# Cantilever sewing box

**Who it is for**
- Home sewers who keep thread, needles, buttons and scissors together, carry them to a table and want everything in view while they work.
- Craft shops sell it undecorated, and the buyer finishes it at home.

**What it is**
- A carrying box with trays that swing out in steps and stay joined to it.

**Goals**
- Five compartments, all open at once, each with a clear opening at least 90 mm long and at least 40 mm deep.
- 200 mm scissors lie flat in one compartment and lift straight out.
- Contents are covered when the box is shut. The uppermost compartments can be reached without spreading the trays, and their covers stay open by themselves.
- Walls and covers take household craft paint or varnish directly.

**Size and mass**
- Shut, over everything: at most 450 x 220 mm and 370 mm high, to fit a shelf.
- Spread on a table with the covers shut: at most 950 mm long.
- Empty: at most 2 kg.

**Loads and use**
- Contents: 3 kg in all, with up to 0.5 kg in any tray and 1 kg in the bottom.
- Carried in one hand. It stays shut when tilted 30° towards either end.
- With full trays, a pull of 15 N or less opens it while the other hand steadies it.
- However it is opened, it stands by itself with 0.5 kg in each swung-out tray and nothing elsewhere.
- With the box steadied, a hand pressing 30 N on the middle of an open tray does no damage.
- No sharp points where fingers reach.

**Environment**
- Heated homes, 35 to 60 % relative humidity. The trays must still close fully.

**Volume**
- 20,000 a year.

# The design

**Five compartments that don't tip the box**

Each tray has to uncover 90 mm of the one below. With an 8 mm end wall, that makes a step of at least 98 mm. My first thought is a single stack, with four full-length trays over a base. The top tray would then stand 392 mm out, its centre 220 mm beyond the end of a 345 mm base. With 0.5 kg in it, it weighs about 0.9 kg and tips with 1.9 N m. The base, handle and lowest tray, just as full, hold back only about 1.5 N m, so the box falls over.

I split the trays into two stacks that open away from each other: one full-length base, 345 x 178 mm, and two half-length trays on each side. The shut stack then balances the open one, and the long base takes the scissors. Each tier is 56 mm high, which leaves 49 mm above the floor.

**Links that hold themselves shut**

Each tray hangs on parallel links, so it stays level. The free choice is how far a link leans. A horizontal run of R between its pivots moves a tray by 2R.

- The 98 mm step needs R of at least 49 mm.
- The pull at the start is R/56 times the weight of the top tray plus half that of the middle tray, about 12.3 N with the links and full trays. It reaches 15 N at R = 68 mm.
- The 950 mm table limit gives R = 70 mm at most.

I take 55 mm. The trays travel 110 and 220 mm, and the pull is about 12 N. The links lean inward when shut, so weight keeps the stack closed until the box tilts by atan(55/56), or 44°. It needs no latch. After 89° of swing the trays land on the rims below, which are the stops at both ends.

With separate short links for each tray, every side of a stack would need four links and the trays would open one after the other. Instead, one long link joins base, middle tray and top tray, with its middle hole halfway. One pull opens both trays, and each side needs only three links: one long and two short. All are 15 x 8 mm pine with holes 78.5 mm apart. Neighbouring links stay at least 24 mm apart edge to edge, so all run in one plane.

Drying matters here. From 60 to 35 % humidity, pine shrinks about 1 % across the grain, or 0.6 mm a tier. The links keep their length, so each top tray creeps 1.2 mm inward and the gap between the stacks closes by 2.4 mm. I leave 3 mm.

**A pivot in 12 mm of pine**

Each pivot is a 3 x 18 countersunk wood screw, part-threaded, so that the link turns mainly on plain shank. A 0.5 mm nylon washer keeps the link off the walls, and the head is eased back 0.1 mm.

The worst load is the hand on an open top tray. I estimate 70 N on one screw, still to be tested. The screw enters the wall by 9.7 mm and the load acts 4.5 mm outside it, so the pressure at the hole's mouth is 70/(3 x 9.7) x (4 + 6 x 4.5/9.7) = 16 MPa. Pine bears 20 to 28. In an 8 mm wall with the same 2.3 mm left behind the point, the screw would enter 5.7 mm and the pressure would be 36 MPa. So the sides are 12 mm, while the ends, which take no pivots, are 8 mm.

**Bare wood, and where it may move**

The buyer paints it, so I want bare wood. MDF would paint well, but the box holds about 3.3 litres of material, which at 0.75 kg/l is 2.5 kg. Pine and thin plywood come to 1.8 kg.

Grain runs along every wall. The wide pieces are plywood, because solid boards would move across their width: 3 mm floors, with 0.5 mm of room at each groove bottom, and 4 mm lid panels. The corners are rebates that leave a 4 mm lip on the side. A router cuts them in a straight pass, and they hide the ends of the floor grooves.

**A handle that the trays can pass**

Handles on the top trays would hang everything below them from the pivots. A fixed bow on the base keeps that load off them. It has two uprights, 24 x 9 mm, and a 22 mm pine grip between them. Carried full, the box weighs 4.8 kg, so I take 50 N. That is 12.5 N on each of the four foot screws, and 50 x 180/4 over a section modulus of 1,045 mm³ gives 2.2 MPa in the grip. The feet and the grip are also glued.

Above the base the uprights stand 1 mm clear of the trays. A stack pushed at one corner may come back further askew than that, so ramps on the uprights' edges catch it up to 3 mm out.

**Lids**

Each top tray has a lid hinged at the box's outer end on two brass butt hinges, 20 mm long. It passes under the grip with 45 mm to spare and folds right over to 183°, where its panel meets the tray's end. Its weight holds it there without a stay. Turned maple knobs lift the lids and pull the stacks.

**Making and assembly**

At 20,000 a year most pine pieces are planed strip, cross-cut and then routed. The sides get rebates, groove and through pilots in one set-up. Links get their ends and holes together, which keeps the pitches equal. Floors and lid panels are sawn from sheet, the grip is dowel, and the knobs come off an automatic lathe. Screws, washers, hinges and the printed card are bought.

1. Glue the base and the middle trays round their floors.
2. Stamp the warning inside the lid panels, glue the lids, then fit their knobs and the open hinges.
3. Screw each end knob to its loose wall, while a driver has room, then glue up the top tray and hang its lid.
4. Lay the printed warning card in the base, stack the tiers, then fit washers, links and pivot screws, front and rear.
5. Fit one upright, the grip, then the other upright.

**Check against the brief**

- Compartments: met. There are five, 49 mm deep. The tightest opening, in the middle trays, is 110 - 8 = 102 mm.
- Scissors: met. The base opens 223 mm between the spread trays.
- Covers: missed at the 3 mm seam between the stacks, which runs down to the base; a soft flap along one lid must close it. The rest is met: the top trays open with the stacks shut, and the lids stay at 183°.
- Paint: met for bare wood; screws and hinges stay metal.
- Shut size: met, 383 x 196 x 329 mm over knobs and handle.
- Spread length: met, 823 mm over the knobs.
- Mass: met, about 1.8 kg.
- Carrying 3 kg: the grip and the foot screws are lightly loaded by the sums above; the screws in the grip's end grain, the glue joints, a drop and a snatch are to be tested.
- Tilt: met, 44°.
- Pull: about 12 N before friction; to be tested.
- Standing: met by calculation. With one stack open and loaded and its lid folded over, about 1.5 N m tips the box and 2.5 N m holds it.
- 30 N hand: 16 MPa against at least 20; to be tested.
- Sharp points: met. The side screws stop at least 2.3 mm short of the inside.
- Humidity: 2.4 mm of closing against 3 mm of gap; to be tested on flat-sawn strip.

Some weak spots remain. The pivot screws enter by 3.2 diameters, where 4 is usual, so loose screws and split link ends are the failures to watch. To reach 4, the sides must grow to 14.3 mm and take a longer screw. An open lid is no shelf: a press on its edge reaches the hinges about twelve times over, and less than 5 N there tips an empty box with that stack open. A stay that stopped the lid upright wouldn't cure that: about 5 N outward on its top edge, 340 mm above the table, can tip the same box. So a warning not to lean on an open lid or push against it is to be stamped in ink inside each lid panel, the face that lies upward when the lid is folded over. Paint would hide it, so a printed card in the base is to say the same. Neither is in the model yet. The push that tips the box is to be tested. No warning prevents the tipping, so the hazard stays open until something like fold-down props under the spread top trays moves the tipping edge outward. The ramps still need a trial with trays shut askew. And a box takes 44 router set-ups, which is a lot for so simple an article and isn't costed. For 20,000 boxes that makes 880,000 a year, so the volume isn't shown to be within reach until their machine time is worked out.

design.py (build123d, millimetres) builds the pieces and their assembly, and ends with product, the parts list, where each made piece names the folder of its shop programs. Its other words: bodies: what moves as one, the first standing still; joins: how the copies of a body hold; joints: a tree, each at 0 in the pose drawn; stops: copies that meet at the end of a range; loops: pins that close a linkage; order: each copy with the way it comes from, and how far; show: about six seconds of the product at work; carries: the load of its use; yearly: how many are made in a year; spec: the ratings, loads, sizes and flows of such a product.

FILE: design.py
"""Three-tier cantilever sewing box in bare pine."""
from math import atan2, degrees, hypot, sqrt

from build123d import *


# Boxes
LENGTH, WIDTH = 345, 178
TIER = 56  # height of the base and of each tray
SEAM = 3  # between the two stacks, which lean up to 2.4 closer as the wood dries
SIDE, WALL = 12, 8  # the sides, which take the pivot screws; the ends and the lids' frames
EASE = 0.5  # bevel on the outer edges; the corners get theirs when the glued boxes are sanded
LIP = 4  # what a corner rebate leaves of a side
FLOOR_T = 3
GROOVE_Z, GROOVE_DEEP = 4, 4  # floor groove
FIT = 0.3  # room over a floor and beside a hinge leaf
FLOOR_ROOM = 0.5  # between a floor's edge and the bottom of its groove
RIM = 12.5  # height of a lid's frame
PANEL_T, PANEL_ROUND = 4, 2
TRAY = (LENGTH - SEAM) / 2
TRAY_X = (LENGTH - TRAY) / 2
END = WIDTH - 2 * LIP
GROOVE_W = FLOOR_T + FIT
LID_Z = 3 * TIER

# Linkage: two parallelograms a stack, which share the long link; the rear mirrors the front
PIVOT_X, PIVOT_Z = 94.5, 30  # middle column of pivots; height in each tier
RUN = 55  # from column to column
LINK_W, LINK_T = 15, 8
LINK_END = 10  # radius about the end pivot
WASHER_BORE, WASHER_D, WASHER_T = 3.2, 7, 0.5  # M3 nylon washer, which keeps the link off the walls
PLAY = 0.1  # under a pivot screw's head
PITCH = hypot(RUN, TIER)
SLOPE = degrees(atan2(TIER, RUN))
SWING = 180 - 2 * SLOPE
BASE_PIVOTS = [PIVOT_X, PIVOT_X + RUN]
MIDDLE_PIVOTS = [PIVOT_X - RUN, PIVOT_X, PIVOT_X + RUN]
TOP_PIVOTS = [PIVOT_X - RUN, PIVOT_X]

# Handle
UPRIGHT_W, UPRIGHT_T, UPRIGHT_H, UPRIGHT_CORNER = 24, 9, 329, 6
RELIEF = 1  # lets the trays pass the uprights
FOOT_H = TIER - 2  # the part of an upright that bears on the base
RAMP_W, RAMP_DEEP = 4, 2  # lead-in on both inner edges, for a stack that is shut askew
RAMP_FROM, RAMP_TO = TIER + 6, LID_Z + RIM + PANEL_T + 10  # the heights between which the trays' corners come in
RAMP_RUN, RAMP_RISE = 12, 3  # a ramp's ends run out at this slope
FOOT_SCREWS = [20, 44]
GRIP_D, GRIP_Z = 22, 318
GRIP_L = WIDTH + 2 * RELIEF

# Knobs
KNOB_D, KNOB_H, KNOB_NECK = 16, 19, 11
CROWN_R, BELLY_R, COVE_R, BEAD_R = 10, 6, 4, 1.5  # four arcs that run into each other
LID_KNOB_X, END_KNOB_Z = 18, 29  # each is screwed on from inside

# Countersunk wood screws, diameter and length
SIDE_SCREW, LID_SCREW, KNOB_SCREW, GRIP_SCREW, HINGE_SCREW = (3, 18), (3, 15), (3, 20), (3, 30), (2, 10)
SHANK, THREAD_PITCH = 7, 1.35  # a side screw is plain this far, so that the link doesn't turn on its thread
CLEAR_D, SINK_D, PILOT_D, HINGE_PILOT_D = 3.2, 6.6, 2, 1.4  # holes for them
SEAT = SINK_D / 2 - SIDE_SCREW[0]  # a tight head lies this far under the face
KNOB_PILOT, GRIP_PILOT, HINGE_PILOT = 13, 24, 10.5  # depths; the pilots in the sides go through

# Brass butt hinge 20 x 15 x 0.7, let into both rims
HINGE_L = 20  # length along the pin
HINGE_W = 15  # width, open flat
HINGE_T = 0.7  # leaf thickness
HINGE_K = 2.7  # knuckle diameter
HINGE_PIN = 1.3  # pin diameter
HINGE_N = 3  # knuckles
HINGE_HOLE = 2.3  # screw hole
HINGE_SINK = 3.7  # countersink diameter, 90 degrees
HINGE_HX = [4.6, 4.6]  # each hole of a leaf: from the pin's axis
HINGE_HY = [-6, 6]  # each hole of a leaf: along the pin, from the middle
HINGE_AT = [-62, 62]  # across the box
LID_GAP, PIN_OUT = 0.3, 0.4  # against binding: gap at the hinge side, and the pin outside the end face
PIN_X, PIN_Z = LENGTH / 2 + PIN_OUT, LID_Z + LID_GAP / 2
DROOP = degrees(atan2(LID_GAP, TRAY))  # the shut lid lies on the tray's inner end
LID_OPEN = 180 + DROOP + 2 * degrees(atan2(PIN_OUT, RIM + PANEL_T - PANEL_ROUND))  # its panel meets the knob wall
RECESS_L, RECESS_DEEP = HINGE_L + 2 * FIT, (HINGE_K - LID_GAP) / 2
HINGE_HOLES = [(at + along, inward - PIN_OUT) for at in HINGE_AT for along, inward in zip(HINGE_HY, HINGE_HX)]

ON_FLOOR = (Align.CENTER, Align.CENTER, Align.MIN)
BASE_HOLES = [(s * x, PIVOT_Z) for s in (-1, 1) for x in BASE_PIVOTS] + [(0, z) for z in FOOT_SCREWS]


def tray_holes(pivots, hand):
    """Pilots of a tray side; hand is 1 for side A (front right and rear left) and -1 for side B."""
    return [(hand * (x - TRAY_X), PIVOT_Z) for x in pivots]


def wall(length, height, thickness, grooved=False, rebated=False, pilots=()):
    """A planed strip along x, standing on z = 0 with its outer face on y = 0."""
    with BuildPart() as strip:
        with BuildSketch(Plane.YZ) as section:
            Rectangle(thickness, height, align=Align.MIN)
            chamfer(section.vertices().group_by(Axis.X)[0], EASE)
            if grooved:
                with Locations((thickness - GROOVE_DEEP, GROOVE_Z)):
                    Rectangle(GROOVE_DEEP, GROOVE_W, align=Align.MIN, mode=Mode.SUBTRACT)
        extrude(amount=length / 2, both=True)
        if rebated:
            with Locations((0, (thickness + LIP) / 2, 0)), GridLocations(length - WALL, 0, 2, 1):
                Box(WALL, thickness - LIP, height, align=ON_FLOOR, mode=Mode.SUBTRACT)
            chamfer(strip.edges().filter_by(Axis.Z).group_by(Axis.Y)[0], EASE)
        if pilots:
            with Locations(Plane.XZ), Locations(*pilots):
                Hole(PILOT_D / 2, thickness)
    return strip.part


def hinge_wall(strip, edge):
    """Cuts two hinge recesses and their pilots into the edge at that height."""
    with BuildPart() as end:
        add(strip)
        with Locations(*[(x, WALL / 2, edge) for x in HINGE_AT]):
            Box(RECESS_L, WALL, 2 * RECESS_DEEP, mode=Mode.SUBTRACT)
        with Locations(*[(x, y, edge) for x, y in HINGE_HOLES]):
            Cylinder(HINGE_PILOT_D / 2, 2 * HINGE_PILOT, mode=Mode.SUBTRACT)
    return end.part


def make_base_side():
    return wall(LENGTH, TIER, SIDE, grooved=True, rebated=True, pilots=BASE_HOLES)


def tray_side(pivots, hand):
    return wall(TRAY, TIER, SIDE, grooved=True, rebated=True, pilots=tray_holes(pivots, hand))


def make_middle_side_a():
    return tray_side(MIDDLE_PIVOTS, 1)


def make_middle_side_b():
    return tray_side(MIDDLE_PIVOTS, -1)


def make_top_side_a():
    return tray_side(TOP_PIVOTS, 1)


def make_top_side_b():
    return tray_side(TOP_PIVOTS, -1)


def make_end_wall():
    return wall(END, TIER, WALL, grooved=True)


def make_knob_wall():
    with BuildPart() as end:
        add(hinge_wall(make_end_wall(), TIER))
        with Locations(Location((0, WALL, END_KNOB_Z), (-90, 0, 0))):
            CounterSinkHole(CLEAR_D / 2, SINK_D / 2, counter_sink_angle=90)
    return end.part


def floor_size(length):
    into_grooves = 2 * (GROOVE_DEEP - FLOOR_ROOM)
    return length - 2 * WALL + into_grooves, WIDTH - 2 * SIDE + into_grooves, FLOOR_T


def floor_panel(length):
    with BuildPart() as floor:
        Box(*floor_size(length), align=ON_FLOOR)
    return floor.part


def make_base_floor():
    return floor_panel(LENGTH)


def make_tray_floor():
    return floor_panel(TRAY)


def make_lid_side():
    return wall(TRAY, RIM, WALL, rebated=True)


def make_lid_end():
    return wall(END, RIM, WALL)


def make_lid_back():
    return hinge_wall(make_lid_end(), 0)


def make_lid_panel():
    with BuildPart() as panel:
        Box(TRAY, WIDTH, PANEL_T, align=ON_FLOOR)
        fillet(panel.edges().group_by(Axis.Z)[-1], PANEL_ROUND)
        with Locations(Location((LID_KNOB_X - TRAY_X, 0, 0), (180, 0, 0))):
            CounterSinkHole(CLEAR_D / 2, SINK_D / 2, counter_sink_angle=90)
    return panel.part


def link_bar(holes):
    with BuildPart() as link:
        with BuildSketch():
            SlotCenterToCenter((holes - 1) * PITCH, 2 * LINK_END)
            Rectangle(holes * PITCH, LINK_W, mode=Mode.INTERSECT)
        extrude(amount=LINK_T)
        chamfer(link.edges().filter_by(Plane.XY), EASE)
        with Locations((0, 0, LINK_T)), GridLocations(PITCH, 0, holes, 1):
            CounterSinkHole(CLEAR_D / 2, SINK_D / 2, counter_sink_angle=90)
    return link.part


def make_long_link():
    return link_bar(3)


def make_short_link():
    return link_bar(2)


def make_upright():
    """Lies along x from its foot, with its outer face up."""
    with BuildPart() as upright:
        with BuildSketch() as outline:
            Rectangle(UPRIGHT_H, UPRIGHT_W, align=(Align.MIN, Align.CENTER))
            fillet(outline.vertices().group_by(Axis.X)[-1], UPRIGHT_CORNER)
        extrude(amount=UPRIGHT_T)
        chamfer(upright.edges().group_by(Axis.Z)[-1], EASE)
        with Locations((FOOT_H, 0, 0)):
            Box(UPRIGHT_H, UPRIGHT_W, RELIEF, align=(Align.MIN, Align.CENTER, Align.MIN), mode=Mode.SUBTRACT)
        for s in (1, -1):
            with BuildSketch(Plane((0, s * (UPRIGHT_W / 2 - RAMP_W), RELIEF), x_dir=(1, 0, 0), z_dir=(0, -RAMP_W, -s * RAMP_DEEP))):
                Polygon((RAMP_FROM - RAMP_RUN, -RAMP_RISE), (RAMP_TO + RAMP_RUN, -RAMP_RISE), (RAMP_TO, 0), (RAMP_FROM, 0), align=None)
            extrude(amount=2 * RAMP_W, both=True, mode=Mode.SUBTRACT)
        with Locations(*[(x, 0, UPRIGHT_T) for x in (*FOOT_SCREWS, GRIP_Z)]):
            CounterSinkHole(CLEAR_D / 2, SINK_D / 2, counter_sink_angle=90)
    return upright.part


def make_grip():
    with BuildPart() as grip:
        Cylinder(GRIP_D / 2, GRIP_L)
        with Locations((0, 0, GRIP_L / 2), Location((0, 0, -GRIP_L / 2), (180, 0, 0))):
            Hole(PILOT_D / 2, GRIP_PILOT)
    return grip.part


def knob_outline():
    """From the crown to the foot's rim, as radius and height."""
    crown = Vector(0, KNOB_H - CROWN_R)
    belly_x, cove_x = KNOB_D / 2 - BELLY_R, KNOB_NECK / 2 + COVE_R
    belly = Vector(belly_x, crown.Y + sqrt((CROWN_R - BELLY_R) ** 2 - belly_x ** 2))
    cove = Vector(cove_x, belly.Y - sqrt((BELLY_R + COVE_R) ** 2 - (cove_x - belly_x) ** 2))
    bead_x = KNOB_D / 2 - BEAD_R
    bead = Vector(bead_x, cove.Y - sqrt((COVE_R + BEAD_R) ** 2 - (cove_x - bead_x) ** 2))
    arcs = [Edge.make_tangent_arc((0, KNOB_H), (1, 0), belly + (belly - crown).normalized() * BELLY_R)]
    for end in (belly + (cove - belly).normalized() * BELLY_R, cove + (bead - cove).normalized() * COVE_R, bead + (BEAD_R, 0)):
        arcs.append(Edge.make_tangent_arc(arcs[-1] @ 1, arcs[-1] % 1, end))
    return arcs


def make_knob():
    arcs = knob_outline()
    with BuildPart() as knob:
        with BuildSketch(Plane.XZ):
            with BuildLine():
                add(arcs)
                Polyline(arcs[-1] @ 1, (KNOB_D / 2, 0), (0, 0), (0, KNOB_H))
            make_face()
        revolve(axis=Axis.Z)
        Cylinder(PILOT_D / 2, KNOB_PILOT, align=ON_FLOOR, mode=Mode.SUBTRACT)
    return knob.part


def make_screw(d, length):
    """Countersunk wood screw with a cross recess; the head is two diameters across."""
    with BuildPart() as screw:
        with BuildSketch(Plane.XZ):
            Polygon((0, 0), (0, -length), (d / 30, -length), (d / 2, 1.2 * d - length), (d / 2, -d / 2), (d, 0), align=None)
        revolve(axis=Axis.Z)
        for across in (Plane.XZ, Plane.YZ):
            with BuildSketch(across):
                Polygon((-0.6 * d, 0), (-0.15 * d, -0.55 * d), (0.15 * d, -0.55 * d), (0.6 * d, 0), align=None)
            extrude(amount=d / 8, both=True, mode=Mode.SUBTRACT)
    return screw.part


def make_washer():
    with BuildPart() as washer:
        Cylinder(WASHER_D / 2, WASHER_T, align=ON_FLOOR)
        Hole(WASHER_BORE / 2)
    return washer.part


def hinge_helper(side, knuckles):
    pitch = HINGE_L / HINGE_N
    leaf_w = HINGE_W / 2 - HINGE_K / 2 - 0.2
    with BuildPart() as leaf:
        with Locations((side * (HINGE_W - leaf_w) / 2, 0, HINGE_T / 2)):
            Box(leaf_w, HINGE_L, HINGE_T)
        fillet(leaf.edges().filter_by(Axis.Z).group_by(Axis.X)[-1 if side > 0 else 0], HINGE_T / 2)
        for k in knuckles:
            y = -HINGE_L / 2 + (k + 0.5) * pitch
            wide = pitch - 0.15 * (0 < k < HINGE_N - 1)  # play between the knuckles
            with Locations((side * (HINGE_K / 4 + 0.1), y, HINGE_T / 2)):
                Box(HINGE_K / 2 + 0.2, wide, HINGE_T)
            with Locations(Location((0, y, HINGE_K / 2), (90, 0, 0))):
                Cylinder(HINGE_K / 2, wide)
        with Locations(*[(side * x, y, HINGE_T) for x, y in zip(HINGE_HX, HINGE_HY)]):
            CounterSinkHole(HINGE_HOLE / 2, HINGE_SINK / 2, counter_sink_angle=90)
    return leaf.part


def make_hinge_fixed_leaf():
    with BuildPart() as leaf:
        add(hinge_helper(-1, range(0, HINGE_N, 2)))
        with Locations(Location((0, -HINGE_L / 2, HINGE_K / 2), (90, 0, 0)), Location((0, HINGE_L / 2, HINGE_K / 2), (90, 0, 0))):
            Cylinder(HINGE_PIN / 2 + 0.12, 0.8, mode=Mode.SUBTRACT)  # shows the pin's end
        with Locations(Location((0, 0, HINGE_K / 2), (90, 0, 0))):
            Cylinder(HINGE_PIN / 2, HINGE_L)  # the pin, pressed tight in this leaf
    return leaf.part


def make_hinge_moving_leaf():
    with BuildPart() as leaf:
        add(hinge_helper(1, range(1, HINGE_N, 2)))
        with Locations(Location((0, 0, HINGE_K / 2), (90, 0, 0))):
            Cylinder(HINGE_PIN / 2 + 0.03, HINGE_L, mode=Mode.SUBTRACT)
    return leaf.part


def twice(piece, *places):
    """Copies at these places, then the same again half a turn about z: right stack first, then left."""
    return [Rot(0, 0, turn) * place * piece for turn in (0, 180) for place in places]


def front(z, x=TRAY_X):
    return Pos(x, -WIDTH / 2, z)


def rear(z):
    return Pos(TRAY_X, WIDTH / 2, z) * Rot(0, 0, 180)


def outer(z):
    return Pos(LENGTH / 2, 0, z) * Rot(0, 0, 90)


def inner(z):
    return Pos(SEAM / 2, 0, z) * Rot(0, 0, -90)


def on_sides(x, z, out):
    """Places in front of the box and behind it, with x along the links and z pointing outward."""
    return [Pos(x, 0, z) * Rot(0, SLOPE, 0) * Rot(tip, 0, 0) * Pos(0, 0, WIDTH / 2 + out) for tip in (90, -90)]


def on_pivots(out):
    return [place for tier, pivots in enumerate((BASE_PIVOTS, MIDDLE_PIVOTS, TOP_PIVOTS))
            for x in pivots for place in on_sides(x, PIVOT_Z + tier * TIER, out)]


if __name__ == "__main__":
    side_screw = make_screw(*SIDE_SCREW)
    upright = front(0, 0) * Plane.XZ.location * Rot(0, 0, 90)
    shut = Pos(PIN_X, 0, PIN_Z) * Rot(0, -DROOP, 0) * Pos(-PIN_X, 0, LID_GAP - PIN_Z)
    lid_knob = shut * Pos(LID_KNOB_X, 0, LID_Z + RIM + PANEL_T)
    end_knob = Pos(LENGTH / 2, 0, 2 * TIER + END_KNOB_Z) * Rot(0, 90, 0)
    tray_leaves = [Pos(PIN_X, y, LID_Z - RECESS_DEEP) for y in HINGE_AT]
    lid_leaves = [shut * Location((PIN_X, y, LID_Z + RECESS_DEEP), (0, 180, 0)) for y in HINGE_AT]
    head_z = HINGE_T + HINGE_SCREW[0] - HINGE_SINK / 2
    hinge_heads = [leaf * Pos(side * x, y, head_z) for side, leaves in ((-1, tray_leaves), (1, lid_leaves))
                   for leaf in leaves for x, y in zip(HINGE_HX, HINGE_HY)]
    assembly = Compound(children=[
        *twice(make_base_side(), front(0, 0)),  # Base side
        Pos(0, 0, GROOVE_Z) * make_base_floor(),  # Base floor-1
        *twice(make_end_wall(), outer(0), outer(TIER), inner(TIER), inner(2 * TIER)),  # End wall
        *twice(make_middle_side_a(), front(TIER)),  # Middle side A
        *twice(make_middle_side_b(), rear(TIER)),  # Middle side B
        *twice(make_top_side_a(), front(2 * TIER)),  # Top side A
        *twice(make_top_side_b(), rear(2 * TIER)),  # Top side B
        *twice(make_knob_wall(), outer(2 * TIER)),  # Knob wall
        *twice(make_tray_floor(), Pos(TRAY_X, 0, TIER + GROOVE_Z), Pos(TRAY_X, 0, 2 * TIER + GROOVE_Z)),  # Tray floor
        *twice(make_lid_side(), shut * front(LID_Z), shut * rear(LID_Z)),  # Lid side
        *twice(make_lid_end(), shut * inner(LID_Z)),  # Lid end
        *twice(make_lid_back(), shut * outer(LID_Z)),  # Lid back
        *twice(make_lid_panel(), shut * Pos(TRAY_X, 0, LID_Z + RIM)),  # Lid panel
        *twice(make_knob(), end_knob, lid_knob),  # Knob
        *twice(make_screw(*KNOB_SCREW), end_knob * Rot(180, 0, 0) * Pos(0, 0, WALL - SEAT)),  # End knob screw
        *twice(make_screw(*LID_SCREW), lid_knob * Rot(180, 0, 0) * Pos(0, 0, PANEL_T - SEAT)),  # Lid knob screw
        *twice(make_hinge_fixed_leaf(), *tray_leaves),  # Hinge tray leaf
        *twice(make_hinge_moving_leaf(), *lid_leaves),  # Hinge lid leaf
        *twice(make_screw(*HINGE_SCREW), *hinge_heads),  # Hinge screw
        *twice(make_long_link(), *on_sides(PIVOT_X, PIVOT_Z + TIER, WASHER_T)),  # Long link
        *twice(make_short_link(), *on_sides(PIVOT_X - RUN / 2, PIVOT_Z + TIER / 2, WASHER_T), *on_sides(PIVOT_X + RUN / 2, PIVOT_Z + 1.5 * TIER, WASHER_T)),  # Short link
        *twice(make_washer(), *on_pivots(0)),  # Pivot washer
        *twice(side_screw, *on_pivots(WASHER_T + LINK_T - SEAT + PLAY)),  # Pivot screw
        *twice(make_upright(), upright),  # Upright
        *twice(side_screw, *[upright * Pos(z, 0, UPRIGHT_T - SEAT) for z in FOOT_SCREWS]),  # Foot screw
        Location((0, 0, GRIP_Z), (90, 0, 0)) * make_grip(),  # Grip-1
        *twice(make_screw(*GRIP_SCREW), upright * Pos(GRIP_Z, 0, UPRIGHT_T - SEAT)),  # Grip screw
    ])

PINE = ["Base side", "End wall", "Middle side A", "Middle side B", "Top side A", "Top side B", "Knob wall",
        "Lid side", "Lid end", "Lid back", "Long link", "Short link", "Upright", "Grip"]
WOODS = {**dict.fromkeys(PINE, "pine"), "Base floor": "plywood", "Tray floor": "plywood", "Lid panel": "plywood", "Knob": "maple"}
FACES = {"plywood": "pine"}  # its face veneer
SCREWS = {"Lid knob screw": LID_SCREW, "End knob screw": KNOB_SCREW, "Grip screw": GRIP_SCREW, "Hinge screw": HINGE_SCREW}
PART_THREADED = {"bought": "countersunk wood screw {} x {}, part-threaded".format(*SIDE_SCREW), "material": "steel", "finish": "zinc steel", "grams": 0.8,
                 "threads": [{"male": True, "d": SIDE_SCREW[0], "pitch": -THREAD_PITCH, "from": [0, 0, -SHANK], "to": [0, 0, -SIDE_SCREW[1]]}]}
HINGE = {"bought": "brass butt hinge 20 x 15 x 0.7, 2 screws a leaf, 0.6 kg a pair", "material": "brass", "finish": "brass"}
UP, DOWN = [0, 0, 1], [0, 0, -1]
bodies, joins, joints, loops, stops, order = {"base": []}, [], [], [], [], []


def put(copies, way, travel=40):
    return {"put": copies, "from": way, "travel": travel}


def glue_up(sides, ends, panel, s):
    """Glues four walls and a panel; gives the steps for a floor that lies in their grooves."""
    joins.extend([end, side, "glue"] for end in ends for side in sides)
    joins.extend([panel, strip, "glue"] for strip in sides + ends)
    return [{"put": ends[:1]}, put(sides[:1], [0, -s, 0]), put([panel], [0, s, 0]), put(ends[1:], [-s, 0, 0]), put(sides[1:], [0, s, 0])]

def add_stack(side, s):
    """Two trays, a lid and six links; s is 1 on the right and -1 on the left."""
    def own(name, each=1):
        return [f"{name}-{i + 1 + (s < 0) * each}" for i in range(each)]

    def pivot(column, tier, y):
        return {"at": [s * (PIVOT_X + column * RUN), y * (WIDTH / 2 + WASHER_T), PIVOT_Z + tier * TIER], "axis": [0, s, 0]}

    ends, floors, knobs, washers = own("End wall", 4), own("Tray floor", 2), own("Knob", 2), own("Pivot washer", 14)
    pivots, longs, shorts, hinge_screws = own("Pivot screw", 14), own("Long link", 2), own("Short link", 4), own("Hinge screw", 8)
    middle, top, lid = f"{side} middle tray", f"{side} top tray", f"{side} lid"
    middle_sides, top_sides = own("Middle side A") + own("Middle side B"), own("Top side A") + own("Top side B")
    top_ends, lid_sides, lid_ends = own("Knob wall") + ends[3:], own("Lid side", 2), own("Lid back") + own("Lid end")
    tray_leaves, lid_leaves = own("Hinge tray leaf", 2), own("Hinge lid leaf", 2)
    bodies["base"] += pivots[:4] + washers[:4]
    bodies[middle] = middle_sides + ends[1:3] + floors[:1] + pivots[4:10] + washers[4:10]
    bodies[top] = top_sides + top_ends + floors[1:] + pivots[10:] + washers[10:] + knobs[:1] + own("End knob screw") + tray_leaves + hinge_screws[:4]
    bodies[lid] = lid_sides + lid_ends + own("Lid panel") + knobs[1:] + own("Lid knob screw") + lid_leaves + hinge_screws[4:]

    for i, y in enumerate((-s, s)):
        long, lower, upper = (f"{side} {'front' if y < 0 else 'rear'} {link} link" for link in ("long", "lower", "upper"))
        bodies.update({long: [longs[i]], lower: [shorts[i]], upper: [shorts[i + 2]]})
        pins = [("base", long, pivot(1, 0, y)), (long, middle, pivot(0, 1, y)), (long, top, pivot(-1, 2, y)),
                ("base", lower, pivot(0, 0, y)), (middle, upper, pivot(1, 1, y)), (lower, middle, pivot(-1, 1, y)), (upper, top, pivot(0, 2, y))]
        for on, moves, pin in pins:
            if any(joint["moves"] == moves for joint in joints):
                loops.append({"between": [on, moves], **pin})
            elif i == 0 and moves == long:  # moved by hand; past upright its weight holds it on the rims, open or shut
                joints.append({"name": f"{side} stack", "type": "hinge", "on": on, "moves": moves, **pin, "range": [0, SWING], "holds_by": "hand"})
            else:
                joints.append({"name": moves, "type": "hinge", "on": on, "moves": moves, **pin, "range": [-SWING, 0] if on == long else [0, SWING]})
    joints.append({"name": lid, "type": "hinge", "on": top, "moves": lid, "at": [s * PIN_X, 0, PIN_Z], "axis": [0, s, 0],
                   "range": [0, LID_OPEN], "holds_by": "hand"})
    stops.extend([*[{"joint": f"{side} stack", "at": at, "between": [middle_sides[0], f"Base side-{1 + (s < 0)}"]} for at in (0, SWING)],
                  {"joint": lid, "at": 0, "between": [lid_ends[1], top_ends[1]]},
                  {"joint": lid, "at": LID_OPEN, "between": [*own("Lid panel"), top_ends[0]]}])

    frame = glue_up(lid_sides, lid_ends, *own("Lid panel"), s)
    knob_wall, *tray = glue_up(top_sides, top_ends, floors[1], s)
    order.extend([  # the hinges stand open while their screws go in
        {"group": middle, "steps": glue_up(middle_sides, ends[1:3], floors[0], s)},
        {"group": lid, "steps": [*frame[:2], *frame[3:], put(own("Lid panel"), UP), put(knobs[1:], UP), put(own("Lid knob screw"), DOWN),
                                 put(tray_leaves + lid_leaves, DOWN), put(hinge_screws[4:], DOWN)]},
        {"group": top, "steps": [knob_wall, put(knobs[:1], [s, 0, 0]), put(own("End knob screw"), [-s, 0, 0]), *tray,
                                 put([f"@{lid}"], UP), put(hinge_screws[:4], UP)]},
        put([f"@{middle}"], UP), put([f"@{top}"], UP)])
    for i, y in enumerate((-s, s)):
        order.extend(put(copies, [0, y, 0]) for copies in (washers[i::2], longs[i::2] + shorts[i::2], pivots[i::2]))


order += glue_up(["Base side-1", "Base side-2"], ["End wall-1", "End wall-5"], "Base floor-1", 1)
add_stack("right", 1)
add_stack("left", -1)
for i in (1, 2):  # the handle is glued as well as screwed, against racking and a turning grip
    joins += [[f"Upright-{i}", f"Base side-{i}", "glue"], ["Grip-1", f"Upright-{i}", "glue"]]
order += [put(["Upright-1"], [0, -1, 0]), put(["Foot screw-1", "Foot screw-2"], [0, -1, 0]),
          put(["Grip-1"], [0, 1, 0]), put(["Grip screw-1"], [0, -1, 0]),
          put(["Upright-2"], [0, 1, 0]), put(["Foot screw-3", "Foot screw-4", "Grip screw-2"], [0, 1, 0])]

product = {
    "name": "Cantilever sewing box",
    "yearly": 20000,
    "pieces": {
        **{name: {"folder": name.lower().replace(" ", "_"), "material": wood, "finish": FACES.get(wood, wood)} for name, wood in WOODS.items()},
        **{name: {"bought": f"WOOD {d}x{length}", "finish": "zinc steel"} for name, (d, length) in SCREWS.items()},
        "Pivot screw": PART_THREADED, "Foot screw": PART_THREADED,
        "Pivot washer": {"bought": "NYLON M3"},
        "Hinge tray leaf": {**HINGE, "grams": 1.4},
        "Hinge lid leaf": {**HINGE, "grams": 1.0},
    },
    "bodies": bodies, "joins": joins, "joints": joints, "loops": loops, "stops": stops, "order": order,
    "show": [{"move": {"right stack": SWING, "left stack": SWING}, "seconds": 2},
             {"move": {"right lid": LID_OPEN, "left lid": LID_OPEN}, "seconds": 1.5},
             {"move": {"right lid": 0, "left lid": 0}, "seconds": 1.2},
             {"move": {"right stack": 0, "left stack": 0}, "seconds": 1.5}],
    "carries": [{"on": ["Base floor-1"], "newtons": 10}, *[{"on": [f"Tray floor-{i + 1}"], "newtons": 5} for i in range(4)]],
    "spec": {"size": [LENGTH + 2 * KNOB_H, WIDTH + 2 * UPRIGHT_T, UPRIGHT_H], "grams": 1800,
             "loads": [{"on": "Grip-1", "newtons": 50, "way": UP}]},  # carried with 3 kg in it
}
